We build greenhouse machines to order for single growers. Several of them cannot find enough hands for cherry tomatoes, so we need a battery-driven wheeled robot with a lift mast and a picking arm.

1. Build 20 a year. Growers ask for small changes, and one machine's changes must not hold up the next.
2. Pick single fruits of 25 to 35 mm, hanging 400 to 1,100 mm above the ground and up to 450 mm out from one side of the machine. It may come back down the aisle for the other row.
3. Carry 0.5 kg at the hand, the pull on the stalk included. The hand must cross the picking height in 5 s, and keep its height when power fails.
4. Carry an open crate of 400 x 300 mm on top, 10 kg full, which the arm fills.
5. Work in aisles 700 mm wide: at most 550 mm over the wheels and 1.5 m high. Turn within a circle of 1.2 m at the row's end.
6. Drive at 1 m/s, climb and hold on ramps of 10 degrees with a full crate, and clear hoses 40 mm high.
7. Weigh at most 55 kg, so that two people can lift it. One person must be able to push it with the power off.
8. Run four hours on a charge at an average draw of 120 W. It charges from our 10 A chargers for 25.6 V lithium iron phosphate packs, which have XT60 plugs.
9. Work in damp air up to 40 °C. Battery and main electronics need IP54.
10. Have a stop button on the machine and a radio stop. No single fault may defeat either.
11. Battery, motors and electronics must come out with the mast in place.

## Design

**Loads from aisle and ramp**

I budget 50 kg for the machine. With a full crate that is 60 kg, or 589 N. A 10 degree ramp pulls back with 102 N, and rolling at 5% adds 29 N. In a turn on the spot, a side can't need more than its tyres grip: 0.8 x 294 N x 0.116 m = 27 N m.

**1. Turning in 1.2 m: skid steering**

The wheelbase is 455 mm. With steered front wheels at 35 degrees of lock, the outer one would run on a radius of 455 / sin 35° = 793 mm, a circle of 1.6 m. Four fixed wheels, driven side against side, turn about the middle. With the arm folded, the farthest point then sweeps 1.02 m.

**2. One motor a side, two chains**

Separate wheel motors would lose a lifted wheel's share of the pull. One motor a side sends all its torque to whichever wheel grips. Each gives 0.64 N m x 30 x 0.9 = 17 N m, and 40 N m at peak, which covers the 27 N m of a turn. The two sides push with 2 x 17 / 0.116 = 293 N, against 131 N on the ramp. At 100 rpm, 232 mm tyres run at 1.2 m/s.

The chain sizes the axle. All 40 N m on one 15-tooth sprocket is 40 / 0.0229 = 1,750 N. At 31 mm from the inner bearing, that bends the 20 mm axle with 55 N m, or 70 MPa. C45 stands about 140 MPa at a bearing's seat, half its plain fatigue limit. Each bearing housing slides 8 mm outward on slots to tension its chain, so there are no idlers.

**3. Height from a mast, reach from a flat arm**

An arm with level joints would hold its load by torque: 0.5 kg at 653 mm is 3.2 N m before its own weight, more than the 2.1 N m that the shoulder servo gives continuously. With upright joints, bearings carry the weight and the servos only swing it. So the mast lifts, and a three-joint arm of 255, 210 and 188 mm reaches.

The shoulder stands 140 mm toward the picking side. The tool reaches 793 mm from the machine's middle, 550 mm beyond the tyres. A straight 5 N sideways pull there asks 3.3 N m of the shoulder, 2.0 of the elbow and 0.9 of the wrist. All exceed the rated torques (2.1, 0.8 and 0.8) but stay under stall (10.6, 4.1 and 4.1), so such pulls must be short.

**4. A screw between two posts**

Two 30 x 60 mm slotted profiles stand 120 mm apart, centre to centre. Their rails lie on the inner faces, on a diagonal through the screw. The stroke is 880 mm.

A toothed belt would be lighter, but the motor's brake cannot hold a carriage whose belt has broken. A 12 mm ball screw with 10 mm lead gives 0.32 N m x 2π x 0.9 / 0.010 m = 181 N, for about 3.2 kg of carriage, arm and fruit. It runs at 1,200 rpm for 200 mm/s; I estimate whirling at about 1,500 rpm. Its top bearing slides in its seat, because the aluminium posts outgrow the steel screw by about 0.24 mm over 20 K.

The mast stands on a 12 mm bridge plate screwed between the tub's walls. It is at the front, and the battery is at the rear to balance it.

**5. Joints that spare the servos**

Shoulder and elbow are forks, with one bearing above the servo and one below. At the shoulder they sit 57 mm apart. Payload and arm make about 6.4 N m, so each bearing takes 112 N. At the wrist the hand hangs under the forearm, on one crossed roller bearing. It stands 17 N m of tilt against about 1 N m. The links are milled trusses, 10 mm thick and 56 mm high.

**6. A hand that leaves the stalk free**

A suction cup needs a pump, and a hose along the arm. I use two upright rings that close sideways on the fruit, with rubber pads and the stalk between them. A small servo turns a crank with two pins, which run in slots in the fingers' tails. Each finger opens 15.6 degrees, which parts the rings by 47 mm at the fruit. At stall they would press with about 40 N, so the controller must limit the current.

**7. A closed tub under the crate**

The tub is bent from 3 mm aluminium, with inward flanges along its top. A crate 300 mm wide stands over both flanges, so its long edges don't load the lid's middle. Between the lift and the rear handle there are 448 mm for its 400. Only friction would hold it there, so a bent frame under the lid's side screws has rails 16 mm high, beside the crate and ahead of it. They leave it 4 mm a side and 12 mm lengthwise, and keep it off the lift's cables.

The pack holds 25.6 V x 25 Ah = 640 Wh, or 5.3 h at 120 W. With 20 Ah it would fall short of four hours once it had lost 6%. It is built to order from 40 round cells of 5 Ah, 33 mm thick and 71 mm long: eight in series, five abreast. Two layers of 4 x 5 take 132 x 165 x 142 mm in a case of 154 x 181 x 167, which leaves 25 mm of height for the protection board and the case's walls. Two filter fans blow past the pack. With 80 W of heat in 25 m³/h, the air warms by about 10 K.

**8. Stopping**

Two buttons and the radio each open two channels. One button is low at the rear, the other on top of the mast. Each channel goes to both drivers and to its own delayed relay. The relays lie in series, and drop the contactor and the brakes after about 1 s of controlled braking. A contactor welded shut, or a precharge stuck on, would still leave the arm's servos live. So one channel's delayed relay alone also holds a relay in the mast's junction box, which cuts their 12 V. The wheel brakes hold 2 x 12 / 0.116 = 207 N, twice the ramp's 102 N. A T-handle at the rear releases them for pushing, and its contact keeps the drives off meanwhile.

**9. Cables**

A 16 mm conduit runs from the tub's front wall, through the front deck, to a box halfway up the rear post. From there two tied loops hang to the carriage, so they need span only about half the stroke. Each arm servo has its own fused lead; the shoulder has two.

**Making, at 20 a year**

- Chassis, covers, decks, crate frame, brackets and small plates: laser-cut and, where needed, bent. A grower's change is a new cutting file.
- Foot, cap, cheeks, yoke and links: milled from 6061. Bearing seats are bored with the faces or dowel holes that they must agree with.
- Axles, hubs, housings, pedestal and pins: turned.
- Rim halves: spun over a mandrel. They share one dish; only the outer half has a valve hole.
- Fingers, hand and handle posts: printed in nylon powder, with no moulds.
- Bought: motors, servos, screw, rails, bearings, chains, tyres, battery, drivers, switches.

**Assembly and service**

1. Press in the nuts, weld and coat the chassis; fit fans, charge socket and converter.
2. Fit bearing units, drives, chains, battery, bridge, covers and wheels.
3. Build the lift on the bench. Join each cheek to the carriage plates where it stands on its rail, then lower the lift into the bridge.
4. Slide the front deck in under the mast's foot; add handles and arm.
5. Lower in the electronics plate, test both stop channels, close the lid and screw it down through the crate frame.

The plate lifts out through the lid's opening, and then motors and chains are free. The battery comes out the same way once its bar is off.

**Check against the brief**

1. 20 a year, with changes: met by processes without dedicated moulds or press tools. Not costed.
2. Picking: tool height 343 to 1,207 mm between the limit switches, 550 mm beyond the tyres: met. The opening clears a 35 mm fruit by 6 mm a side. Bruising: to be tested.
3. Hand: 0.5 kg met as a hanging load; a sideways pull at full reach only briefly. 700 mm takes 3.5 s plus ramps: met. The lift's brake keeps the height on the level. On a ramp that is missed: the arm's joints have no brakes, so without power the arm can swing downhill, and the hand sinks. Before a ramp, the lift must lower the folded arm into a catch on the body that holds links and hand; its shape has to be worked out.
4. Crate: footprint met. Its farthest corner lies 626 mm from the shoulder, within the arm's 653. The hand's way over the walls has to be worked out once you give us the crate's height. The lid under 10 kg is to be tested. On a ramp, the frame's rails and the rear handle keep the crate in place.
5. Size: 485 mm over the wheels, 622 mm with the folded hand, 1,436 mm high with the mast's button, turning circle 1.02 m: met.
6. Driving: 1.2 m/s, the ramp and 50 mm of clearance under the screw heads: met by calculation.
7. Mass: 49.7 kg is an estimate; to be weighed with the arm's catch in place. The brakes release for pushing; the force it takes to turn the gearboxes is to be tested.
8. Run time 5.3 h: met. Four hours take 480 of the pack's 640 Wh, so it lasts them until a quarter is lost. Charging is through an XT60 socket, which a diode keeps dead. Whether your chargers start without sensing the pack is still to be asked; if not, that circuit must change.
9. IP54: filters, glands and gaskets are chosen for it, to be tested. At 40 °C outside I expect about 50 °C in the tub. The pack's cells usually bear 60 °C in use but 45 °C on charge, so it must cool first; the electronics' limits are yet to be compared. The lift and the arm's servos are open to damp, which is the arm's main weakness. It stays open until sealed servos are chosen or covers drawn.
10. Stops: two channels to wheels, lift and arm, to be tested; the circuit is not certified. That no single fault defeats it isn't shown yet, and needs a fault analysis. The arm's relay and the contactor are checked before each start. The rear button is out of reach for whoever works at the arm, so the second one stands 1.4 m up on the mast, above the arm's sweep. Anyone who works out of reach of both must carry the radio stop.
11. Service with the mast in place: met for battery, electronics and wheel motors. The lift's servo hangs under the mast, 31 mm above the floor; taking it out there is to be tested.

The controller alone keeps the folded arm off the mast. What a strike at stall torque does to links and cables must be calculated before release, and a bumper added if it does harm.

The model below doesn't have the arm's catch, named under 3. I hold back its release until the catch is in it and the arm's strike on the mast is calculated.

design.py (build123d, millimetres) builds the pieces and their assembly, and ends with product, the parts list, where each made piece names the folder of its shop programs. Its other words: bodies: what moves as one, the first standing still; joins: how the copies of a body hold; joints: a tree, each at 0 in the pose drawn; stops: copies that meet at the end of a range; loops: pins that close a linkage; couples: gears, screws, belts and cables; rolls: how it runs on the floor; cables: drawn only; order: each copy with the way it comes from, and how far; show: about six seconds of the product at work; along: threaded on before the wire is fixed; carries: the load of its use; yearly: how many are made in a year; spec: the ratings, loads, sizes and flows of such a product; drives: what moves each axis; tools: tool points with their payload; unit: two parts of one bought reducer or screw. Part 1 of 5:

FILE: design.py
"""Greenhouse tomato picker: skid-steered rover, ball-screw mast, SCARA arm and two-finger hand."""

import math

from build123d import *


# ---------------------------------------------------------------- standard sizes
PITCH = {2: 0.4, 2.5: 0.45, 3: 0.5, 4: 0.7, 5: 0.8, 6: 1, 8: 1.25}
CORE = {3: 2.5, 4: 3.3, 5: 4.2, 6: 5, 8: 6.8}
THREAD_L = {3: 8, 4: 10, 5: 12}  # of blind holes, where no other length is given
CLEAR = {2: 2.4, 2.5: 2.9, 3: 3.4, 4: 4.5, 5: 5.5, 6: 6.6, 8: 9}
CAP_HEAD = {2: 3.8, 2.5: 4.5, 3: 5.5, 4: 7, 5: 8.5, 6: 10, 8: 13}
BUTTON_HEAD = {3: 5.7, 4: 7.6, 5: 9.5, 6: 10.5, 8: 14}
HEXAGON = {6: (10, 4), 8: (13, 5.3)}  # across flats, head height
CLINCH = {4: (5.4, 7.9, 2), 6: (8.7, 11, 4)}  # shank, body, height
STANDOFF_D = {3: 4.2, 4: 7.1}
WASHER = (6.4, 12, 1.6)  # ISO 7089 M6
LEAD_IN, FINE_LEAD_IN, PRESS = 0.5, 0.3, 0.02
NIP = 0.1  # a bearing's ring stands this much proud of its seat or journal, so that its retainer clamps it
UP, DOWN, AFT, FORE, FAR, NEAR = (0, 0, 1), (0, 0, -1), (1, 0, 0), (-1, 0, 0), (0, 1, 0), (0, -1, 0)
ON = (Align.CENTER, Align.CENTER, Align.MIN)
UNDER = (Align.CENTER, Align.CENTER, Align.MAX)


def grid(us, vs):
    return [(u, v) for u in us for v in vs]


def four(u, v):
    return grid((-u, u), (-v, v))


def ring(diameter, count, start=45):
    turns = [math.radians(start + 360 * k / count) for k in range(count)]
    return [(diameter / 2 * math.cos(t), diameter / 2 * math.sin(t)) for t in turns]


def moved(points, u, v):
    return [(a + u, b + v) for a, b in points]


def seat(at, way):
    """A place whose z axis points out of the work."""
    return Plane(at, x_dir=FAR if way[0] else AFT, z_dir=way).location


def on_x(x, points, way):
    return [seat((x, y, z), way) for y, z in points]


def on_y(y, points, way):
    return [seat((x, y, z), way) for x, z in points]


def on_z(z, points, way=UP):
    return [seat((x, y, z), way) for x, y in points]


def deeper(places, depth):
    return [place * Pos(0, 0, -depth) for place in places]


def each(frames, places):
    return [frame * place for frame in frames for place in places]


# ---------------------------------------------------------------- body
FRONT, REAR, BODY_HALF, BODY_CORNER = -415, 340, 165, 20
DECK, SKIN, SKIN_BEND = 260, 2, 3
WALL, BEND = 3, 4
EDGE_BREAK = 0.3  # on the cut edges of tub and covers
NOSE_DEPTH, NOSE_HALF, NOSE_BOTTOM, NOSE_LIP = 65, 130, 142, 20
TUB_FRONT, TUB_REAR, TUB_HALF, TUB_BOTTOM, TUB_TOP = FRONT + NOSE_DEPTH, REAR - NOSE_DEPTH, 158, 55, 256
TUB_INNER, FLOOR, DECK_UNDER = TUB_HALF - WALL, TUB_BOTTOM + WALL, DECK - SKIN
COVER_RETURN, COVER_FLANGE = 108, 133  # where the cover ends on the nose, and under the floor
COVER_FOOT = (FRONT + 73, REAR - 50)
COVER_SLANT = 23
SEAMS, SEAM_GAP = (-180, TUB_REAR), 1
GASKET_T, GASKET_INSET, GASKET_JOINT, GASKET_SLIT = 3, 42, SEAMS[0] + 2, 2  # the lid's gasket butts on the front deck's
SIDE_PLATE_TOP, SIDE_PLATE_WAIST, SIDE_PLATE_BOTTOM = (128, 213), (104, 125), (103, 81)
SIDE_PLATE_HOLES = grid((-92, 92), (93, 197))
NOSE_ROWS = (156, 244)
COVER_END_HOLES = grid((-119, 119), NOSE_ROWS)
CORNER_HOLES, CORNER_HOLE_D = grid((-135,), (216, NOSE_ROWS[1])), 3  # in the near cover's front corner
END_PLATE_HOLES = grid((-99, 99), NOSE_ROWS)
COVER_FLOOR_HOLES = [(x, 142) for x in (-260, -40, 180)]
FLANGE_ROW = 141
NOSE_DECK_HOLES = grid((52,), (-60, 60))
NOSE_LID_HOLES = grid((NOSE_DEPTH + 12,), (-60, 60))
FLANGE_HOLES = grid((-140, 45, 230), (-FLANGE_ROW, FLANGE_ROW))
LID_SLOT, LID_SLOTS = (95, 5, 0.8), grid((-50, 75, 200), (-112, 112))
CRATE_FRAME_X, CRATE_FRAME_Y = (-150, -105, 265), (130, 155)  # its tips, front rail and rear end; its feet's inner edges and side rails
CRATE_RAIL_H, CRATE_FRONT_HALF = 16, 120
HANDLE_INSET, HANDLE_SPAN, HANDLE_BAR_Z, HANDLE_BAR_D, HANDLE_BAR_WALL = 20, 212, 303, 18, 2
POST_X, POST_Y, POST_REACH, POST_SOCKET = 24, 28, 28, 16
POST_RECESS_W, POST_RECESS_DEPTH, POST_RECESS_Z = 12, 7, 10  # in its outer face
POST_SPOTS, ACCESS_HOLE = grid((HANDLE_INSET,), (-HANDLE_SPAN / 2, HANDLE_SPAN / 2)), 11
HANDLE_BAR_L = HANDLE_SPAN - 2 * (POST_REACH - POST_SOCKET)
PULL_D, PULL_SPAN, PULL_REACH, PULL_BEND, PULL_Z, PULL_TAP = 8, 100, 48, 14, 68, 10
CHARGE_AT, CHARGE_HOLES = (50, 96), [(-12.5, 0), (12.5, 0)]  # XT60E panel socket
DIODE_AT, DIODE_HOLES, BLANK_HOLES = (0, 76), [(-14, 0), (14, 0)], grid((-110, 110), (68,))  # the screws on the front wall
STOP_AT, MAIN_AT, PANEL_HOLE = (80, 205), (-60, 205), 22.3  # on the rear nose
START_AT, START_D, ANTENNA_AT, ANTENNA_STUD = (30, 180), 16, (0, 230), 10  # beside them
REAR_PANEL = [([STOP_AT, MAIN_AT], PANEL_HOLE), ([START_AT], START_D + 0.3), ([ANTENNA_AT], ANTENNA_STUD + 0.3)]
CONDUIT_AT, CONDUIT_D, GROMMET_WALL = (-390, -140), 16, 2
ELBOW_FITTING_AT, ELBOW_FITTING_M, ELBOW_FITTING_RISE, ELBOW_FITTING_BEND = (CONDUIT_AT[1], 185), 20, 36, 20  # on the front wall
CONDUIT_WAYS, CONDUIT_INSERT, WEEP_D = [((0, -3.3), 6), ((3.1, 2.4), 5), ((-3.2, 2.2), 4)], 14, 3  # its sealing insert and weep hole
GLANDS, GLAND_M, GLAND_L = grid((122, -122), (205,)), 25, 24  # on the rear wall
POWER_WAYS, SIGNAL_WAYS = [((0, 3.8), 5), ((-3.2, -1.8), 5), ((3.2, -1.8), 3)], [((3, 0), 4.5), ((-3, 0), 4)]  # the holes in their inserts
FANS, EXHAUSTS, VENT_D, VENT_HOLES = grid((-55, 55), (100,)), grid((-42, 42), (200,)), 56, four(35, 24)  # outside rear and front wall
HATCH = (172, 68, 5)  # behind the front plate, for changing the exhausts' mats
DRAINS, DRAIN_D = [(-325, 0), (263, 50)], 8  # at both ends of the floor
RELEASE_AT, RELEASE_M, WALL_MOUNTS = (-118, 76), 12, grid((-120, 30, 180), (230,))
IMU_AT, IMU_EARS, CONVERTER_AT, CONVERTER_EARS = (-125, 72), [(-24, 0), (24, 0)], (-122, 0), [(-16, -32), (16, 32)]  # on the floor

# ---------------------------------------------------------------- wheel: z runs outward from the tub's wall
WHEELBASE, TYRE_D, TYRE_W, LUGS = 455, 232, 70, 44
AXLE_Z = TYRE_D / 2
AXLES = [(-WHEELBASE / 2, AXLE_Z), (WHEELBASE / 2, AXLE_Z)]
RIM_MID, RIM_T, RIM_BORE = 50, 1.5, 30
BEAD_D, BEAD_FROM = 101.6, 17.5  # the seat of a 4 inch tyre
RIM_LINE = [(RIM_BORE / 2, 0), (49, 0), ((BEAD_D - RIM_T) / 2, 22), (66, 27), (68, 31)]  # the dish, from its bolting face outward
RIM_MIDDLE, RIM_FILLET = moved(RIM_LINE, 0, RIM_T / 2), 3
RIM_HOLES, HUB_HOLES, RIM_TURNS = ring(78, 6, 0), ring(43, 4), (0, 0, -90, 180)
SIDEWALL_RIBS = [(79, 33), (103, 32.4)]
VALVE_Z, VALVE_ANGLE, VALVE_HOLE = 12, 150, 8.5
HUB_D, HUB_RING_D, HUB_RING_T, HUB_FROM, HUB_TO = 58, 56, 4, 37, 56
AXLE_D, COLLAR_D, AXLE_TAP = 20, 25, 17
BEARING_D, BEARING_W, BEARING_AT = 42, 12, 25  # 6004; their outer faces lie at -25 and +25
HOUSING_D, HOUSING_FLANGE_D, HOUSING_FLANGE_T, HOUSING_FROM, HOUSING_TO, HOUSING_LIP = 54, 88, 8, -27.5, 35, 37
CIRCLIP_D, CIRCLIP_T, CIRCLIP_GROOVE, SEAL_W = 44.5, 1.75, 1.85, 7  # DIN 472
HOUSING_HOLES, DOUBLER_T = four(16, 33), 5
CHAIN_TIE_X, CHAIN_TIE_Z = -90, 160  # the converter's lead is tied to the wall and to the doubler, beside each run of the chain
# Each housing slides 1 inward for fitting its chain and 8 outward to tension it, which takes up 16 of chain
SLIDE_IN, SLIDE_OUT = 1, 8
SLIDE, SLIDE_X = SLIDE_IN + SLIDE_OUT, (WHEELBASE + SLIDE_OUT - SLIDE_IN) / 2
SLIDES = grid((-SLIDE_X, SLIDE_X), (AXLE_Z,))
KEY_W, KEY_L, KEY_SEAT, KEYWAY = 6, 14, 3.5, 12.8  # DIN 6885
SPROCKET_FROM, SPROCKET_W, TOOTH_W, TEETH, CHAIN_PITCH, ROLLER_D = -53, 20, 5.3, 15, 9.525, 6.35  # 06B
SPROCKET_R = CHAIN_PITCH / 2 / math.sin(math.pi / TEETH)
AXLE_FROM, AXLE_TO = SPROCKET_FROM + 0.5, HUB_TO - 0.5
KEYS_AT = (SPROCKET_FROM + SPROCKET_W / 2, (HUB_FROM + HUB_TO) / 2)
END_WASHER_D, END_WASHER_T, AXLE_SEAT = 26, 5, 20.008  # the bearings' seat is ground to k6
SPACER_L, SPACER_BORE, SPROCKET_GAP = 2 * (BEARING_AT - BEARING_W), AXLE_D + 0.2, -BEARING_AT - SPROCKET_FROM - SPROCKET_W
OUTER_SPACER_D, HUB_BORE, HUB_BOSS = BEARING_D - 0.1, AXLE_D + 0.03, RIM_BORE - 0.2

# ---------------------------------------------------------------- wheel drive, battery and electronics
MOTOR_X, MOTOR_Z, MOTOR_FACE, MOTOR_L, MOTOR_SHAFT_D, MOTOR_PILOT = -43, AXLE_Z + 22, 92, 188, 14, 50
MOTOR_HOLES, MOTOR_OUTLET, BRAKE_LEVER = ring(70, 4), 156, 54
CHAIN_H, CHAIN_W = 8.2, 13.5  # ISO 606 06B-1, over the pins
BRACKET_T, BRACKET_W, BRACKET_TOP, BRACKET_TOE = 4, 74, 176, 136
BRACKET_FROM, BRACKET_L, BRACKET_RIB, BRACKET_FILLET, BRACKET_EDGE = -150, 165, 18, 20, 12
BRACKET_HOLES = grid([BRACKET_FROM + BRACKET_EDGE + k * (BRACKET_L - 2 * BRACKET_EDGE) / 3 for k in range(4)], (BRACKET_TOE - BRACKET_EDGE,))
BATTERY_X, BATTERY, VOLTS = 175, (154, 181, 167), 25.6
TRAY_LIP, TRAY_LIP_FROM, TRAY_W, PAD, PAD_SQUEEZE = 22, -20, 160, (140, 30, 3), 1
BATTERY_Z = FLOOR + SKIN + PAD[2] - PAD_SQUEEZE
BAR_Z = BATTERY_Z + BATTERY[2] + PAD[2] - PAD_SQUEEZE
BATTERY_POST_D, BATTERY_POST_L, BATTERY_POSTS = 8, BAR_Z - FLOOR - SKIN, grid((-82, 82), (0,))
BAR_HALF, POST_NOTCH = BATTERY_POSTS[1][0] + 9, 14
BATTERY_POLES = [(-50, -60), (-50, 60), (50, 60)]  # plus, minus and the charging port
SHELF_X, SHELF_HALF, SHELF_Z, SHELF_T, MOUNT_H = (-160, 95), 125, 181, 4, 15
SHELF_TOP = SHELF_Z + SHELF_T
PILLAR_D, PILLAR_L, PILLARS = 12, SHELF_Z - MOUNT_H - FLOOR, grid((-151, 87), (-44, 44))
SHELF_GROMMETS, SHELF_GROMMET_HOLE = [(MOTOR_X, MOTOR_FACE - MOTOR_OUTLET), (-MOTOR_X, MOTOR_OUTLET - MOTOR_FACE)], 32  # the motors' plugs pass through
EAR_T = 3
UNITS = {  # place on the shelf, screw holes
    "Wheel driver": ((0, 0), four(56, 33)),
    "Lift driver": ((-102, -61), four(28, 54)),
    "Computer": ((-103, 62), four(31, 53)),
    "Fuse box": ((-19, 90), [(-32, -26), (32, 26)]),
    "Contactor": ((62, 104), [(-24, 0), (24, 0)]),
    "Fuse holder": ((74, 0), [(0, -31), (0, 31)]),
}
UNIT_HOLES = [hole for at, holes in UNITS.values() for hole in moved(holes, *at)]
BOARD, BOARD_CORNER, BOARD_AT, BOARD_HOLES, BOARD_STANDOFF = (110, 72, 1.6), 2, (33, -87), four(51, 32), 10
BOARD_Z = SHELF_Z + BOARD_STANDOFF

# ---------------------------------------------------------------- mast: z runs up from the top of the foot
MAST_X, FOOT_TOP, FOOT, FOOT_SINK = -245, 295, (150, 120, 20), 9
UPRIGHT, UPRIGHT_X, CELL, UPRIGHT_TAP = (30, 60, 1055), 60, 15, 24  # 30 x 60 profile with slots of 8
UPRIGHT_SEAT, UPRIGHT_PLAY = 2, 0.25  # the foot's pockets and the cap block set the uprights' distance; the play takes the profile's +-0.3 of width
SLOT_LIP = 2.2
SLOT = [(4.1, 0), (4.1, SLOT_LIP), (8.25, SLOT_LIP), (8.25, 5.4), (4.4, 9.2)]  # half a slot: across, depth
VOID = [(12.8, 5.1), (8.5, 5.1), (4.4, 9.2)]  # a quarter of the hollow between the cells
MAST_TOP, MAST_FACE, MAST_GAP = UPRIGHT[2], UPRIGHT[1] / 2, UPRIGHT_X - UPRIGHT[0] / 2
UPRIGHT_HOLES, MAST_BOLTS = four(UPRIGHT_X, CELL), four(18, 40)
FOOT_SIDE_HOLES = grid((-50, -25, 0, 25, 50), (-FOOT[2] / 2,))
BRIDGE_X, BRIDGE_T, BRIDGE_WINDOW = (-77, 82), 12, (116, 58, 94)
BRIDGE_SIDE_X, BRIDGE_TAP, BRIDGE_DECK_HOLES, BRIDGE_LID_HOLES = (-65, -22, 22, 65), 15, four(45, FLANGE_ROW), grid((73.5,), (-68, 68))
BRIDGE_HALF = TUB_INNER - 0.25  # it drops in between the coated walls
FLANGE_FROM = MAST_X + BRIDGE_X[1] + 1
PEDESTAL_D, PEDESTAL_SEAT = 108, TUB_TOP - FOOT_TOP
NECK_D, SPIGOT_D, SERVO_FACE, SERVO_PILOT, SERVO_HOLES = 66, 44, -81, 30, ring(46, 4)
PEDESTAL_NECK, PEDESTAL_SPIGOT = NECK_D - 0.1, SPIGOT_D - 0.05
THRUST_D, THRUST_W, THRUST_LIP, RETAINER_T, RETAINER_HOLES = 26, 8, 21, 2.5, ring(35, 4)  # 7000 pair
RETAINER_D, RETAINER_SPIGOT, RETAINER_BOSS, RETAINER_BORE, SCREW_SEAL = SPIGOT_D - 0.6, (THRUST_D - 0.05, 2), (24, 10), 14, (19, 5)
RETAINER_Z, RETAINER_GAP = -3, 0.4  # the flange stands clear of pedestal and foot block, so the retainer bears on the rings alone
PEDESTAL_TOP, THRUST_TOP = RETAINER_Z - RETAINER_GAP, RETAINER_Z - RETAINER_SPIGOT[1]
THRUST_Z = THRUST_TOP - 2 * THRUST_W
THRUST_FLOOR = THRUST_Z - 4
COUPLING_Z, COUPLING_L, CLAMP_X, CLAMP_HOLE = -72, 30, 8, 6
CLAMP_HOLES = grid((CLAMP_X,), (COUPLING_Z + 4, COUPLING_Z + COUPLING_L - 4))
SCREW_D, SCREW_LEAD, SCREW_END, NUT_D, NUT_FLANGE_T, NUT_HOLES = 12, 10, -54, 24, 10, four(8, 14)
RAIL_L, RAIL_FROM, RAIL_H, RAIL_W, RAIL_PITCH, RAIL_SEAT = 1000, 5, 10, 15, 40, 5.5  # MGN15
RAIL_HOLES = [RAIL_PITCH * (k + 0.5) for k in range(RAIL_L // RAIL_PITCH)]
STRIP, STRIP_TONGUE, STRIP_HOLES = (16, 3), (8, 2), RAIL_HOLES[1::3] + RAIL_HOLES[-1:]  # the tongue centres the strip in the slot
KEY_HOLE, KEY_HOLES = 6, grid((-CELL,), [RAIL_FROM + z for z in STRIP_HOLES])  # a key reaches the opposite rail's screws through these
BLOCK_H, BLOCK_L, BLOCK_Z, BLOCK_HOLES = 16, 42, (-21.5, 21.5), four(12.5, 10)
TIE, TOP_PLATE_T, TIE_ROWS = (150, 40, 6), 3, (-30, -10)
STOP_BRACKET = (32, 50)  # half of its span, and its height above the top plate
TIE_POST_HOLES, TIE_CAP_HOLES = grid((-UPRIGHT_X, UPRIGHT_X), TIE_ROWS), grid((-22, 22), TIE_ROWS)
CAP_W, CAP_BORE, TOP_BEARING_Z, TOP_BEARING_D, TOP_BEARING_W = 2 * MAST_GAP, 18, -34, 22, 7  # 608
TOP_SEAT_D, TOP_SEAT_Z = TOP_BEARING_D + 0.02, TOP_BEARING_Z - 1  # G7, and deeper than the bearing sits: the uprights outgrow the screw by 0.012 a degree
FOOT_BLOCK, BUFFER_H, BUFFERS = (68, 30, 29), 10, grid((-25, 25), (17,))
FOOT_BLOCK_HOLES, FOOT_BLOCK_SEAT, FOOT_BLOCK_NOTCH = grid((-27.5, 27.5), (2,)), 16, (28, RETAINER_BOSS[0] / 2 + 1)
SENSOR_HOLES, SENSOR_INSET, SENSOR_FACE = [(-6, 0), (6, 0)], 12, 25.5
JUNCTION_Z, JUNCTION_HOLES, JUNCTION_EAR = 535, [(0, -12), (0, 12)], TIE[2]  # behind the rear upright
RADIO_Z, RADIO_EARS = -30, [(0, -23), (0, 23)]  # behind the top of the rear upright
TIE_MOUNT, TIE_MOUNT_Z, SMALL_MOUNT, UPRIGHT_MOUNTS = (28, 6), 520, (12, 5), grid((22,), (130, 160, 200))
CLIP_Z, CLIP_T, CLIP_EYE = (205, 365), 2, (15, 10.5)

# ---------------------------------------------------------------- carriage and arm
CARRIAGE_Z, CARRIAGE, CARRIAGE_BACK = 722, (120, 86, 8), -33
CARRIAGE_FRONT, CHEEK_T, CHEEK_REAR, CHEEK_SINK, CARRIAGE_SINK = CARRIAGE_BACK - CARRIAGE[2], 8, -CARRIAGE_BACK, 3.2, 4.2
CHEEK_X = MAST_GAP - BLOCK_H - CHEEK_T / 2
CHEEK_Z, BACK_T, FLAG = (BLOCK_Z[0], 0, BLOCK_Z[1]), 4, (20, 14)  # the flags trip the limit switches 8 before the buffers
NUT_BLOCK_H, NUT_BLOCK_Z, NUT_BORE = 22, NUT_FLANGE_T - CARRIAGE[1] / 2, NUT_D + 1  # the nut finds its place on the screw, and is tightened last
NUT_BLOCK_HOLES = grid((-12, 12), (NUT_BLOCK_Z + NUT_BLOCK_H / 2,))
HUB_BOX, HUB_BOX_HOLES = ((30, 105), (-10, 20), (0, 24)), grid((45,), (-17, 27))  # on the carriage plate beside the yoke, so no lead passes the screw
LIFT_DOWN = FOOT_TOP + FOOT_BLOCK[2] + BUFFER_H - (CARRIAGE_Z - CARRIAGE[1] / 2)
LIFT_UP = FOOT_TOP + MAST_TOP - TIE[1] - BUFFER_H - (CARRIAGE_Z + CARRIAGE[1] / 2)
# Dynamixel servos: width, length, height, nose, horn diameter, horn thickness, boss, horn screw, its circle, side holes
XM540 = dict(w=33.5, l=58.5, h=44, nose=13.75, horn=26, t=2.5, boss=10, m=2.5, circle=22, side=grid((4, 36), (-8, 8)))
XM430 = dict(w=28.5, l=46.5, h=34, nose=11.25, horn=20.5, t=2, boss=8, m=2, circle=16, side=grid((4, 28), (-6, 6)))
XC330 = dict(w=20, l=34, h=23, nose=9.5, horn=16, t=3, m=2, circle=12, back=grid((-7, 22), (-8, 8)))
# Flanged ball bearings: bore, outside, width, flange, its thickness, outside of the inner ring
F688 = dict(bore=8, d=16, w=5, flange=18, lip=1.1, ring=10.4)
MF126 = dict(bore=6, d=12, w=4, flange=13.6, lip=0.8, ring=7.8)
F6704 = dict(bore=20, d=27, w=4, flange=28.5, lip=0.8, ring=22.4)
F6706 = dict(bore=30, d=37, w=4, flange=39, lip=1, ring=32.4)
RAU2005 = dict(bore=20, d=31, w=5, ring=22.5, lip=27, pitch=24.7)  # crossed rollers, with the shoulders for both rings; it bears 17 N m of tilt
SHOULDER_Y, ARM_Z, UPPER_L, FORE_L = -140, 712, 255, 210
UPPER_HEADING, FORE_HEADING, HAND_HEADING = 144, -56, -90
LINK_H, LINK_T, TONGUE_T, LINK_FILLET = 56, 10, 4, 3.5
LINK_BACK = -XM430["w"] / 2
LINK_FACE, LINK_MID = LINK_BACK - LINK_T, LINK_BACK - LINK_T / 2
BAY, BAY_RIB, BAY_FILLET, BAY_PITCH = (42, 34), 4, 2.2, 52
UPPER_BAYS = [119 + k * BAY_PITCH for k in range(2)]
FORE_BAYS = [69 + k * BAY_PITCH for k in range(3)]
# A fork runs on a bearing above its servo and one below
# z: the servo's middle above the link's; fork: the tongues' inner faces; root: where the next link's web begins; nose: the tongues' radius
SHOULDER = dict(servo=XM540, top=F688, low=F6706, z=18, fork=(-12.5, 46), root=58, nose=16)  # the hand passes under its fork
ELBOW = dict(servo=XM430, top=MF126, low=F6704, z=1.3, fork=(TONGUE_T - LINK_H / 2, LINK_H / 2 - TONGUE_T), root=22, nose=13)
PLATE_T, TOP_GAP, LOW_GAP, SEAT_WALL = 4, 1.5, 2, 4
JOURNAL_FIT, SEAT_FIT, BOSS_FIT = 0.006, 0.01, 0.02  # journals are k5, seats M7; a horn's boss slips into its hub's H7 bore
FORK_SCREWS, FORK_DOWELS, FORK_L, FORK_STEP = grid((12, 22), (LINK_MID,)), grid((4, 30), (LINK_MID,)), 34, 38  # from the root
DOWEL_D, DOWEL_L, DOWEL_DEPTH = 3, 8, 4.5
DOWEL_SEAT, DOWEL_EYE = DOWEL_D - PRESS, DOWEL_D + PRESS
YOKE_W, YOKE_TIP, YOKE_LEAD_IN, YOKE_WINDOW, YOKE_WINDOW_Y, YOKE_FILLET = 43, 2, 1.5, (30, 17), 73.5, 6.5
YOKE_Z, NECK_Z = ((joint["fork"][0] + LOW_GAP + PLATE_T, joint["fork"][1] - TOP_GAP - PLATE_T) for joint in (SHOULDER, ELBOW))
YOKE_HOLES = moved(four(12, 12), 0, ARM_Z + sum(YOKE_Z) / 2 - CARRIAGE_Z)
YOKE_SCREWS, YOKE_DOWELS, YOKE_PLATE_L, LEAD_WINDOW, LEAD_WINDOW_Y = grid((-8, 8), (58,)), grid((-16.5, 16.5), (58,)), 64, 24, 38
BUS_BLOCK, BUS_BLOCK_TOP = (26, 14, 26), 29  # in the yoke's window
UPPER_NECK, NECK_SCREWS, NECK_DOWELS = 40, grid((-24, -14), (LINK_MID,)), grid((-31, -7), (LINK_MID,))  # from the elbow's axis
WRIST_Z, WRIST_PLATE_Z, WRIST_PLATE_X, WRIST_TAP = 8, (-21, -13), (-7, 34), 10
WRIST_SCREWS, WRIST_DOWELS, FORE_RELIEF, SIDE_SCREW_SEAT = grid((8, 22), (LINK_MID,)), grid((0, 30), (LINK_MID,)), 11, 7
ELBOW_HOLES = [(UPPER_L - s, ELBOW["z"] + z) for s, z in XM430["side"]]
WRIST_HOLES = [(FORE_L + s, WRIST_Z + z) for s, z in XM430["side"]]
WRIST_RETAINER_D, WRIST_RETAINER_T, WRIST_RETAINER_EAR, WRIST_RETAINER_CIRCLE = 34.5, 2.5, 8.5, 39
WRIST_RETAINER_HOLES = ring(WRIST_RETAINER_CIRCLE, 9, -40)[:8:2]  # at 80 degrees, which leaves out the side of the link
UPPER_MOUNTS, FORE_MOUNTS = grid((80, 204), (0,)), grid((44, FORE_BAYS[1] + BAY_PITCH / 2), (0,))  # hold the leads to the links' inner faces

# ---------------------------------------------------------------- hand: x runs along the tool from the wrist's axis
WRIST_HORN_Z, WRIST_BOSS_Z = WRIST_Z - XM430["h"] / 2 - XM430["t"], WRIST_PLATE_Z[0] - NIP
WRIST_X, WRIST_TOP, WRIST_BOTTOM, WRIST_BOSS, HAND_HALF = (-14, 34), -24.5, -42, RAU2005["ring"], 13
WRIST_PILOT, WRIST_PILOT_L, WRIST_SCREW_SEAT, HAND_HOLES, HAND_TAB = 12, 3, WRIST_HORN_Z - 14.3, grid((24,), (-6, 6)), 5
LUG_X, LUG_T, LUG_HOLES = (12, 46), 4, grid((17, 30), (-30,))  # on the hand's far side
HAND_LINE = [(34, -45), (34, -24), (66, -24), (88, -20), (118, -20), (136, -24), (136, -42), (122, -45)]
# Two ribbed rings close sideways on the fruit, and leave its stalk free between them.
TOOL_X, TOOL_Z, FINGER_HALF, FINGER_T, FINGER_GAP, FINGER_PLAY = 188, -32, 5.5, 6, 0.2, 0.3
RING_LINE, RING_EYE, RIB_D = [(146, FINGER_HALF), (166, 11), (TOOL_X, 14), (206, 10.5), (214, 0)], (38, 16), 2.4
GRIP_PAD_FROM, GRIP_PAD_T, GRIP_PAD_LIP = 160, 2, 1
PIVOT, PIVOT_D, PIVOT_L, LAP_D, LAP_REACH, SHIELD_R, SHIELD_END = (100, 0), 4, 20, 13, 34, 17, 134
# Two pins on the crank run in slots in the fingers' tails: 120 degrees of the servo open each finger by 15.6
GRIP_AT, GRIP_HORN_Z, GRIP_OPEN, CRANK_D, CRANK_T, PIN_D, TAIL_WALL = (56, 0), -45.5, 120, 21, 4, 3, 2
CRANK_PINS = {"left": dict(at=(-7.5, 0), l=18), "right": dict(at=(6.5, 0), l=12)}
HAND_ROOM = [(44, 11), (58, 11), (92, 7.5), (100, 7), (113, 11)]  # half of the room that the tails sweep
GRIP_BACK = GRIP_HORN_Z - XC330["t"] - XC330["h"]
GRIP_HOLES = [(GRIP_AT[0] - along, across) for along, across in XC330["back"]]
COVER_SEATS = [((39, 0, -26), 4.6), ((96, -10, -24), 7), ((96, 10, -24), 7)]  # the cover's screws and their spot faces
CAMERA, CAMERA_AT, CAMERA_HOLES, CRADLE_T = (27, 28, 18), (97.5, -54), [(-8, 0), (8, 0)], 4
TIE_EYE_X, TIE_EYE, TIE_WAY = 48, (8, 6, 3.5), (4, 1.8)  # under the servo's cradle, for the tie of the camera's lead


# ================================================================ features
def drill(places, d, depth):
    with Locations(*places):
        Cylinder(d / 2, depth, align=UNDER, mode=Mode.SUBTRACT)


def tap(places, m, depth=None):
    """Blind tapped holes: the thread, and the tap drill's run-on of three pitches."""
    depth = depth or THREAD_L[m]
    drill(places, m, depth)
    drill(places, CORE[m], depth + 3 * PITCH[m])


def counterbore(places, m, head_depth, depth):
    drill(places, CLEAR[m], depth)
    drill(places, CAP_HEAD[m] + (0.5 if m < 4 else 1), head_depth)


def countersink(places, m, depth):
    drill(places, CLEAR[m], depth)
    with Locations(*places):
        Cone(0, 1.12 * m, 1.12 * m, align=UNDER, mode=Mode.SUBTRACT)


def dowel_holes(places):
    """Blind and reamed for a press fit; the dowel stops where the reamer did."""
    drill(places, DOWEL_SEAT, DOWEL_DEPTH)
    drill(places, DOWEL_D - 0.2, DOWEL_DEPTH + 0.5)


def lead_in(places, d):
    with Locations(*places):
        Cone(0, d / 2 + FINE_LEAD_IN, d / 2 + FINE_LEAD_IN, align=UNDER, mode=Mode.SUBTRACT)


def slide_slots(places, width, depth):
    """Slots along x, as long as a bearing housing slides."""
    for place in places:
        with BuildSketch(Plane(place), mode=Mode.PRIVATE) as slot:
            SlotCenterToCenter(SLIDE, width)
        extrude(slot.sketch, depth, dir=-Plane(place).z_dir, mode=Mode.SUBTRACT)


def rod(d, z0, z1, at=(0, 0), mode=Mode.ADD):
    with Locations((*at, z0)):
        Cylinder(d / 2, z1 - z0, align=ON, mode=mode)


def block(x, y, z, mode=Mode.ADD):
    """A box between the given limits."""
    with Locations((sum(x) / 2, sum(y) / 2, sum(z) / 2)):
        Box(abs(x[1] - x[0]), abs(y[1] - y[0]), abs(z[1] - z[0]), mode=mode)


def both(half):
    return -half, half


def outline(points, plane=Plane.XY):
    """A closed sketch through points (u, v) or (u, v, corner radius)."""
    with BuildSketch(plane, mode=Mode.PRIVATE) as sketch:
        with BuildLine():
            Polyline(*[p[:2] for p in points], close=True)
        make_face()
        for u, v, radius in (p for p in points if len(p) > 2):
            fillet(sketch.vertices().sort_by_distance((u, v, 0))[0], radius)
    return sketch.sketch


def strip(points, thickness, radius, plane):
    """The section of a bent sheet, from its middle line and inner bend radius."""
    with BuildSketch(plane, mode=Mode.PRIVATE) as sketch:
        with BuildLine():
            FilletPolyline(*points, radius=radius + thickness / 2)
        trace(line_width=thickness)
    return sketch.sketch


def break_edges(part, thickness, size):
    """Chamfers a bent sheet's outline and cut-outs on both faces. Round holes stay square, as clinch nuts need them."""
    if size:
        skins = part.faces().filter_by(lambda face: 2 * face.area > thickness * sum(e.length for e in face.edges()))
        edges = [e for face in skins for e in face.edges() if not e.is_closed]
        chamfer([e for e in edges if edges.count(e) == 1], size)


def turned(points):
    """Revolves a half section (radius, z) about z."""
    revolve(outline(points, Plane.XZ), Axis.Z)


def circles(points, d, mode=Mode.SUBTRACT):
    with Locations(*points):
        Circle(d / 2, mode=mode)


def sleeve(bore, outside, length, edge=0.0):
    with BuildPart() as part:
        rod(outside, 0, length)
        rod(bore, 0, length, mode=Mode.SUBTRACT)
        if edge:
            chamfer(part.edges().filter_by(GeomType.CIRCLE), edge)
    return part.part


def plate(x, y, thickness, corner, *holes):
    """A flat plate between the limits x and y, with groups of holes (points, diameter)."""
    with BuildPart() as part:
        with BuildSketch():
            with Locations((sum(x) / 2, sum(y) / 2)):
                RectangleRounded(x[1] - x[0], y[1] - y[0], corner)
            for points, d in holes:
                circles(points, d)
        extrude(amount=thickness)
    return part.part


# ================================================================ chassis
HOUSING_SPOTS = [hole for middle in SLIDES for hole in moved(HOUSING_HOLES, *middle)]
BRIDGE_SIDE_HOLES = grid([MAST_X + x for x in BRIDGE_SIDE_X], (TUB_TOP - BRIDGE_T / 2,))
BRACKET_FLOOR_HOLES = BRACKET_HOLES + [(-x, -y) for x, y in BRACKET_HOLES]
COVER_FLOOR_SPOTS = COVER_FLOOR_HOLES + [(x, -y) for x, y in COVER_FLOOR_HOLES]
POST_FLOOR_HOLES = PILLARS + moved(BATTERY_POSTS, BATTERY_X, 0)
PULL_HOLES = grid(both(PULL_SPAN / 2), (PULL_Z,))
FAN_HOLES, EXHAUST_HOLES = ([hole for at in vents for hole in moved(VENT_HOLES, *at)] for vents in (FANS, EXHAUSTS))
FRONT_NOSE_SPOTS, BRIDGE_SPOTS = moved(NOSE_DECK_HOLES, FRONT, 0), moved(BRIDGE_DECK_HOLES + BRIDGE_LID_HOLES, MAST_X, 0)
REAR_DECK_HOLES, REAR_LID_HOLES = ([(REAR - x, y) for x, y in holes] for holes in (NOSE_DECK_HOLES, NOSE_LID_HOLES))
FRONT_DECK_HOLES = FRONT_NOSE_SPOTS + moved(BRIDGE_DECK_HOLES, MAST_X, 0)
LID_HOLES = FLANGE_HOLES + REAR_LID_HOLES + moved(BRIDGE_LID_HOLES, MAST_X, 0)


def make_tub(edge=EDGE_BREAK):
    y, low, high = TUB_HALF - WALL / 2, TUB_BOTTOM + WALL / 2, TUB_TOP - WALL / 2
    with BuildPart() as part:
        walls = [(-y, TUB_TOP), (-y, low), (y, low), (y, TUB_TOP)]
        extrude(strip(walls, WALL, BEND, Plane.YZ.offset(TUB_FRONT)), FLANGE_FROM - TUB_FRONT, dir=AFT)
        flanged = [(-NOSE_HALF - 0.5, high), (-y, high), (-y, low), (y, low), (y, high), (NOSE_HALF + 0.5, high)]
        extrude(strip(flanged, WALL, BEND, Plane.YZ.offset(FLANGE_FROM)), TUB_REAR - FLANGE_FROM, dir=AFT)
        block((FLANGE_FROM - 4, FLANGE_FROM), both(TUB_HALF), (TUB_TOP - 2 * WALL - BEND, TUB_TOP), Mode.SUBTRACT)  # bend relief
        slide_slots(on_y(TUB_HALF, SLIDES, FAR), HOUSING_D + 0.4, 2 * TUB_HALF)
        for points, d in ((HOUSING_SPOTS, CLEAR[6]), (BRIDGE_SIDE_HOLES, CLEAR[5]), (SIDE_PLATE_HOLES, STANDOFF_D[3])):
            drill(on_y(TUB_HALF, points, FAR), d, 2 * TUB_HALF)
        for points, d in ((BRACKET_FLOOR_HOLES, CLEAR[6]), (POST_FLOOR_HOLES, CLEAR[5]), (COVER_FLOOR_SPOTS, CLINCH[4][0]), (moved(IMU_EARS, *IMU_AT), 3),
                          (moved(CONVERTER_EARS, *CONVERTER_AT), 4), (DRAINS, DRAIN_D)):
            drill(on_z(FLOOR, points), d, WALL)
        drill(on_z(TUB_TOP, FLANGE_HOLES), STANDOFF_D[4], WALL)
        break_edges(part, WALL, edge)
    return part.part


def make_front_wall():
    """Lies in its own xy plane: x is the robot's y, y its height."""
    under = TUB_TOP - WALL
    with BuildPart() as part:
        half = [(TUB_INNER, FLOOR, BEND), (TUB_INNER, TUB_TOP), (NOSE_HALF + 0.5, TUB_TOP), (NOSE_HALF + 0.5, under)]
        extrude(outline(half + [(-p[0], *p[1:]) for p in reversed(half)]), WALL, dir=UP)
        for points, d in ((PULL_HOLES, CLEAR[5]), ([ELBOW_FITTING_AT], ELBOW_FITTING_M + 0.3), (EXHAUSTS, VENT_D), (moved(DIODE_HOLES, *DIODE_AT), CLEAR[4]), (BLANK_HOLES, 4),
                          (moved(CHARGE_HOLES, *CHARGE_AT) + EXHAUST_HOLES, 3)):
            drill(on_z(WALL, points), d, WALL)
        with BuildSketch():
            with Locations(CHARGE_AT):
                RectangleRounded(17, 9.5, 1)
        extrude(amount=WALL, mode=Mode.SUBTRACT)
    return part.part


def make_rear_wall():
    return plate(both(TUB_INNER), (FLOOR, TUB_TOP - WALL), WALL, BEND, (GLANDS, GLAND_M + 0.3), (FANS, VENT_D), (FAN_HOLES, 3), ([RELEASE_AT], RELEASE_M + 0.3))


def nose(deck_holes, panel=(), notches=()):
    """The bumper channel at an end of the tub; x runs inward from the body's end."""
    face, low, high = SKIN + WALL / 2, NOSE_BOTTOM + WALL / 2, TUB_TOP - WALL / 2
    with BuildPart() as part:
        line = [(NOSE_DEPTH, low), (face, low), (face, high), (NOSE_DEPTH + NOSE_LIP, high)]
        extrude(strip(line, WALL, BEND, Plane.XZ), NOSE_HALF, both=True)
        drill(on_x(SKIN, COVER_END_HOLES, FORE), CLINCH[4][0], WALL)
        drill(on_x(SKIN, END_PLATE_HOLES, FORE), 3, WALL)
        drill(on_z(TUB_TOP, POST_SPOTS), CLEAR[6], WALL)
        drill(on_z(NOSE_BOTTOM, POST_SPOTS, DOWN), ACCESS_HOLE, WALL)  # lets the handle's screw and its driver through
        drill(on_z(TUB_TOP, deck_holes), STANDOFF_D[4], WALL)
        for points, d in panel:
            drill(on_x(SKIN, points, FORE), d, WALL)
        for x, y in notches:
            drill(on_z(TUB_TOP, [(x, y)]), POST_NOTCH, WALL)
            block((x, NOSE_DEPTH + NOSE_LIP), (y - POST_NOTCH / 2, y + POST_NOTCH / 2), (TUB_TOP - WALL, TUB_TOP), Mode.SUBTRACT)
    return part.part


def make_front_nose():
    """The front plate covers its hatch."""
    channel = nose(NOSE_DECK_HOLES)
    with BuildPart() as part:
        add(channel)
        with BuildSketch(Plane.YZ.offset(SKIN)):
            with Locations((0, EXHAUSTS[0][1])):
                RectangleRounded(*HATCH)
        extrude(amount=WALL, mode=Mode.SUBTRACT)
    return part.part


def make_rear_nose():
    """Its lip is notched over the battery bar's rear screw."""
    return nose(NOSE_DECK_HOLES + NOSE_LID_HOLES, REAR_PANEL, [(REAR - BATTERY_X - BATTERY_POSTS[1][0], 0)])


def make_doubler():
    waist, boss, reach = 16, 43, 39.5
    with BuildPart() as part:
        half = [(SLIDE_X - 100, waist, 40), (SLIDE_X - reach, boss, 20), (SLIDE_X + reach, boss, 10)]
        half += [(u, -v, r) for u, v, r in reversed(half)]
        extrude(outline(half + [(-u, -v, r) for u, v, r in half]), DOUBLER_T, dir=UP)
        slide_slots(on_z(DOUBLER_T, moved(SLIDES, 0, -AXLE_Z)), HOUSING_D + 0.4, DOUBLER_T)
        drill(on_z(DOUBLER_T, moved(HOUSING_SPOTS, 0, -AXLE_Z)), CLINCH[6][0], DOUBLER_T)
    return part.part


def make_bridge():
    """Carries the mast; its top is z = 0."""
    with BuildPart() as part:
        with BuildSketch():
            with Locations((sum(BRIDGE_X) / 2, 0)):
                Rectangle(BRIDGE_X[1] - BRIDGE_X[0], 2 * BRIDGE_HALF)
            with Locations(*grid((0,), both(BRIDGE_WINDOW[2]))):
                RectangleRounded(*BRIDGE_WINDOW[:2], 12, mode=Mode.SUBTRACT)
            Circle(NECK_D / 2, mode=Mode.SUBTRACT)
        extrude(amount=-BRIDGE_T)
        drill(on_z(0, MAST_BOLTS), 8, BRIDGE_T)
        drill(on_z(0, BRIDGE_DECK_HOLES + BRIDGE_LID_HOLES), STANDOFF_D[4], BRIDGE_T)
        for way in (FAR, NEAR):
            tap(on_y(way[1] * BRIDGE_HALF, grid(BRIDGE_SIDE_X, (-BRIDGE_T / 2,)), way), 5, BRIDGE_TAP)
    return part.part


def make_far_cover(edge=EDGE_BREAK):
    y, foot = BODY_HALF - SKIN / 2, TUB_BOTTOM - SKIN
    hem = TUB_BOTTOM + 2 * SKIN_BEND
    with BuildPart() as part:
        plan = [(FRONT + SKIN / 2, COVER_RETURN), (FRONT + SKIN / 2, y), (REAR - SKIN / 2, y), (REAR - SKIN / 2, COVER_RETURN)]
        extrude(strip(plan, SKIN, BODY_CORNER - SKIN, Plane.XY.offset(hem)), DECK_UNDER - hem, dir=UP)
        for end, toe, out in ((FRONT, COVER_FOOT[0], -1), (REAR, COVER_FOOT[1], 1)):  # approach angles
            relief = [(end + out, NOSE_BOTTOM), (toe + out * COVER_SLANT, NOSE_BOTTOM, 8), (toe, hem), (end + out, hem)]
            extrude(outline(relief, Plane.XZ), BODY_HALF, dir=FAR, mode=Mode.SUBTRACT)
        flange = [(y, hem), (y, foot + SKIN / 2), (COVER_FLANGE, foot + SKIN / 2)]
        extrude(strip(flange, SKIN, SKIN_BEND, Plane.YZ.offset(COVER_FOOT[0])), COVER_FOOT[1] - COVER_FOOT[0], dir=AFT)
        slide_slots(on_y(BODY_HALF, SLIDES, FAR), HOUSING_FLANGE_D + 4, SKIN)
        drill(on_y(BODY_HALF, SIDE_PLATE_HOLES, FAR), CLEAR[3], SKIN)
        drill(on_x(REAR, COVER_END_HOLES, AFT), 5, REAR - FRONT)
        drill(on_z(TUB_BOTTOM, COVER_FLOOR_HOLES), 5, SKIN)
        break_edges(part, SKIN, edge)
    return part.part


def make_near_cover(edge=EDGE_BREAK):
    far = make_far_cover(edge)
    with BuildPart() as part:
        add(far)
        mirror(about=Plane.XZ, mode=Mode.REPLACE)
        drill(on_x(FRONT, CORNER_HOLES, FORE), CORNER_HOLE_D, SKIN)
    return part.part


def make_side_plate():
    (x1, z1), (x0, z0) = SIDE_PLATE_TOP, SIDE_PLATE_BOTTOM
    with BuildPart() as part:
        with BuildSketch() as sketch:
            with BuildLine():
                for side in (1, -1):
                    ThreePointArc((side * x1, z1), (side * SIDE_PLATE_WAIST[0], SIDE_PLATE_WAIST[1]), (side * x0, z0))
                Line((-x1, z1), (x1, z1))
                Line((-x0, z0), (x0, z0))
            make_face()
            fillet(sketch.vertices(), 10)
            circles(SIDE_PLATE_HOLES, CLEAR[3])
        extrude(amount=SKIN, dir=UP)
    return part.part


def make_front_plate():
    return plate(both(COVER_RETURN - 0.5), (NOSE_BOTTOM, DECK_UNDER), SKIN, 2, (END_PLATE_HOLES, CLEAR[3]))


def make_rear_plate():
    return plate(both(COVER_RETURN - 0.5), (NOSE_BOTTOM, DECK_UNDER), SKIN, 2, (END_PLATE_HOLES, CLEAR[3]), *REAR_PANEL)


def end_deck(end, seam, inward, *holes):
    with BuildPart() as part:
        extrude(outline([(seam, -BODY_HALF, 1), (seam, BODY_HALF, 1), (end, BODY_HALF, BODY_CORNER), (end, -BODY_HALF, BODY_CORNER)]), SKIN, dir=UP)
        with BuildSketch():
            with Locations(*[(end + inward * x, y) for x, y in POST_SPOTS]):
                RectangleRounded(POST_X + 2, POST_Y + 2, 5)
            for points, d in holes:
                circles(points, d, Mode.ADD)
        extrude(amount=SKIN, mode=Mode.SUBTRACT)
    return part.part


def make_front_deck():
    """Its opening for the pedestal runs out under the foot, so it slides off forward with the mast in place."""
    blank = end_deck(FRONT, SEAMS[0] - SEAM_GAP / 2, 1, (FRONT_DECK_HOLES, CLEAR[4]), ([(MAST_X, 0)], PEDESTAL_D + 2), ([CONDUIT_AT], CONDUIT_D + 2 * GROMMET_WALL))
    with BuildPart() as part:
        add(blank)
        block((MAST_X, SEAMS[0]), both(PEDESTAL_D / 2 + 1), (0, SKIN), Mode.SUBTRACT)
    return part.part


def make_rear_deck():
    return end_deck(REAR, SEAMS[1] + SEAM_GAP / 2, -1, (REAR_DECK_HOLES, CLEAR[4]))


def make_lid():
    blank = plate((SEAMS[0] + SEAM_GAP / 2, SEAMS[1] - SEAM_GAP / 2), both(BODY_HALF), SKIN, 1, (LID_HOLES, CLEAR[4]))
    with BuildPart() as part:
        add(blank)
        with BuildSketch(Plane.XY.offset(SKIN)):
            with Locations(*LID_SLOTS):
                SlotOverall(*LID_SLOT[:2])
        extrude(amount=-LID_SLOT[2], mode=Mode.SUBTRACT)
    return part.part


def make_crate_frame():
    """Lies on the lid at z = 0, under the screws along its sides; the crate stands in it, between the rails."""
    (tip, front, rear), (foot, side), half, flat, top = CRATE_FRAME_X, CRATE_FRAME_Y, CRATE_FRONT_HALF, SKIN / 2, CRATE_RAIL_H
    inner = front + side - foot
    with BuildPart() as part:
        for way in (1, -1):
            extrude(strip([(way * foot, flat), (way * side, flat), (way * side, top)], SKIN, SKIN_BEND, Plane.YZ.offset(tip)), rear - tip, dir=AFT)
        extrude(strip([(inner, flat), (front, flat), (front, top)], SKIN, SKIN_BEND, Plane.XZ.offset(-half)), 2 * half, dir=NEAR)
        block((front + 5, inner), both(foot + 1), (0, SKIN))
        fillet(part.edges().filter_by(lambda e: e.center().Z > top - 0.1 and e.length < SKIN + 0.1), 6)  # the rails' corners
        drill(on_z(SKIN, FLANGE_HOLES), CLEAR[4], SKIN)
    return part.part


def make_gasket():
    """The lid's seal: a frame that lies free once the lid is off."""
    bay = (FLANGE_FROM, TUB_REAR - NOSE_LIP)
    with BuildPart() as part:
        block((GASKET_JOINT, SEAMS[1] - SEAM_GAP / 2), both(TUB_HALF), (0, GASKET_T))
        with BuildSketch():
            with Locations((sum(bay) / 2, 0)):
                RectangleRounded(bay[1] - bay[0], 2 * NOSE_HALF, 4)
            circles(LID_HOLES, STANDOFF_D[4] + 0.4, Mode.ADD)
        extrude(amount=GASKET_T, mode=Mode.SUBTRACT)
    return part.part

def make_front_gasket():
    """Open over the bridge's windows, and slit so that it opens round the pedestal."""
    front = FRONT + GASKET_INSET
    with BuildPart() as part:
        extrude(outline([(GASKET_JOINT, -TUB_HALF), (GASKET_JOINT, TUB_HALF), (front, TUB_HALF, 8), (front, -TUB_HALF, 8)]), GASKET_T, dir=UP)
        with BuildSketch():
            with Locations(*grid((MAST_X,), both(BRIDGE_WINDOW[2]))):
                RectangleRounded(*BRIDGE_WINDOW[:2], 12)
            circles([(MAST_X, 0)], PEDESTAL_D - 1.5, Mode.ADD)
            circles(FRONT_DECK_HOLES, STANDOFF_D[4] + 0.4, Mode.ADD)
        extrude(amount=GASKET_T, mode=Mode.SUBTRACT)
        block((MAST_X, GASKET_JOINT), both(GASKET_SLIT / 2), (0, GASKET_T), Mode.SUBTRACT)
    return part.part


def make_handle_post():
    """Stands on z = 0; the tube comes from +y."""
    bar = HANDLE_BAR_Z - TUB_TOP
    top, under, half = bar + POST_X / 2, bar - POST_X / 2, POST_Y / 2
    with BuildPart() as part:
        line = [(-half, 0), (half, 0), (half, under, 6), (POST_REACH, under), (POST_REACH, top), (-half, top, 18)]
        extrude(outline(line, Plane.YZ), POST_X / 2, both=True)
        sides = part.edges().filter_by(lambda e: abs(e.center().X) > POST_X / 2 - 0.1 and e.center().Z > 0.1 and e.center().Y < POST_REACH - 0.1)
        fillet(sides, 5)
        side = POST_RECESS_W / 2
        recess = [(-side, POST_RECESS_Z, 3), (side, POST_RECESS_Z, 3), (side, top), (-side, top)]
        extrude(outline(recess, Plane.XZ.offset(half)), POST_RECESS_DEPTH, dir=FAR, mode=Mode.SUBTRACT)
        drill(on_y(POST_REACH, [(0, bar)], FAR), HANDLE_BAR_D + 0.3, POST_SOCKET)
        drill(on_z(0, [(0, 0)], DOWN), 7, 16)  # for a heat-set insert
    return part.part


def make_handle_tube():
    return sleeve(HANDLE_BAR_D - 2 * HANDLE_BAR_WALL, HANDLE_BAR_D, HANDLE_BAR_L)


def make_pull_handle():
    """Its ends stand on z = 0."""
    ends = grid(both(PULL_SPAN / 2), (0,))
    with BuildPart() as part:
        with BuildLine(Plane.XZ):
            FilletPolyline(ends[0], (ends[0][0], PULL_REACH), (ends[1][0], PULL_REACH), ends[1], radius=PULL_BEND)
        with BuildSketch():
            circles(ends[:1], PULL_D, Mode.ADD)
        sweep()
        tap(on_z(0, ends, DOWN), 5, PULL_TAP)
    return part.part


# ================================================================ wheel
def make_bearing_housing():
    r, bore, c = HOUSING_D / 2, BEARING_D / 2, LEAD_IN
    with BuildPart() as part:
        turned([(HOUSING_LIP / 2, HOUSING_FROM), (r - 1, HOUSING_FROM), (r, HOUSING_FROM + 1), (r, 0), (HOUSING_FLANGE_D / 2, 0),
                (HOUSING_FLANGE_D / 2, HOUSING_FLANGE_T - c), (HOUSING_FLANGE_D / 2 - c, HOUSING_FLANGE_T), (r, HOUSING_FLANGE_T), (r, HOUSING_TO - 1),
                (r - 1, HOUSING_TO), (bore + c, HOUSING_TO), (bore, HOUSING_TO - c), (bore, -BEARING_AT), (HOUSING_LIP / 2, -BEARING_AT)])
        rod(CIRCLIP_D, BEARING_AT, BEARING_AT + CIRCLIP_GROOVE, mode=Mode.SUBTRACT)
        slide_slots(on_z(HOUSING_FLANGE_T, HOUSING_HOLES), CLEAR[6], HOUSING_FLANGE_T)
    return part.part


def make_axle():
    with BuildPart() as part:
        rod(AXLE_SEAT, AXLE_FROM, BEARING_AT)
        rod(AXLE_D, HUB_FROM, AXLE_TO)
        rod(COLLAR_D, BEARING_AT, HUB_FROM)
        rims = part.edges().filter_by(GeomType.CIRCLE)
        chamfer([e for e in rims if e.radius > AXLE_D / 2 + 1 or not AXLE_FROM + 1 < e.arc_center.Z < AXLE_TO - 1], LEAD_IN)
        tap(on_z(AXLE_TO, [(0, 0)]) + on_z(AXLE_FROM, [(0, 0)], DOWN), 8, AXLE_TAP)
        with BuildSketch(Plane.YZ.offset(AXLE_D / 2 - KEY_SEAT)):
            with Locations(*grid((0,), KEYS_AT)):
                SlotOverall(KEY_L, KEY_W, rotation=90)
        extrude(amount=AXLE_D, mode=Mode.SUBTRACT)
    return part.part


def make_outer_spacer():
    return sleeve(HOUSING_LIP, OUTER_SPACER_D, SPACER_L, 0.3)


def make_inner_spacer():
    return sleeve(SPACER_BORE, COLLAR_D, SPACER_L, 0.3)


def make_sprocket_spacer():
    return sleeve(SPACER_BORE, COLLAR_D, SPROCKET_GAP, 0.3)


def make_end_washer():
    return sleeve(CLEAR[8], END_WASHER_D, END_WASHER_T)


def make_hub():
    bore, boss, face, c = HUB_BORE / 2, HUB_BOSS / 2, RIM_MID - RIM_T, LEAD_IN
    with BuildPart() as part:
        turned([(bore + c, HUB_FROM), (HUB_D / 2 - c, HUB_FROM), (HUB_D / 2, HUB_FROM + c), (HUB_D / 2, face - c), (HUB_D / 2 - c, face), (boss, face),
                (boss, HUB_TO - c), (boss - c, HUB_TO), (bore, HUB_TO), (bore, HUB_FROM + c)])
        block((0, KEYWAY), both(KEY_W / 2), (HUB_FROM, HUB_TO), Mode.SUBTRACT)
        drill(on_z(face, HUB_HOLES), 6, face - HUB_FROM)
    return part.part


def make_hub_ring():
    with BuildPart() as part:
        with BuildSketch():
            Circle(HUB_RING_D / 2)
            Circle(RIM_BORE / 2 + 0.1, mode=Mode.SUBTRACT)
            circles(HUB_HOLES, CLEAR[6])
        extrude(amount=HUB_RING_T)
    return part.part
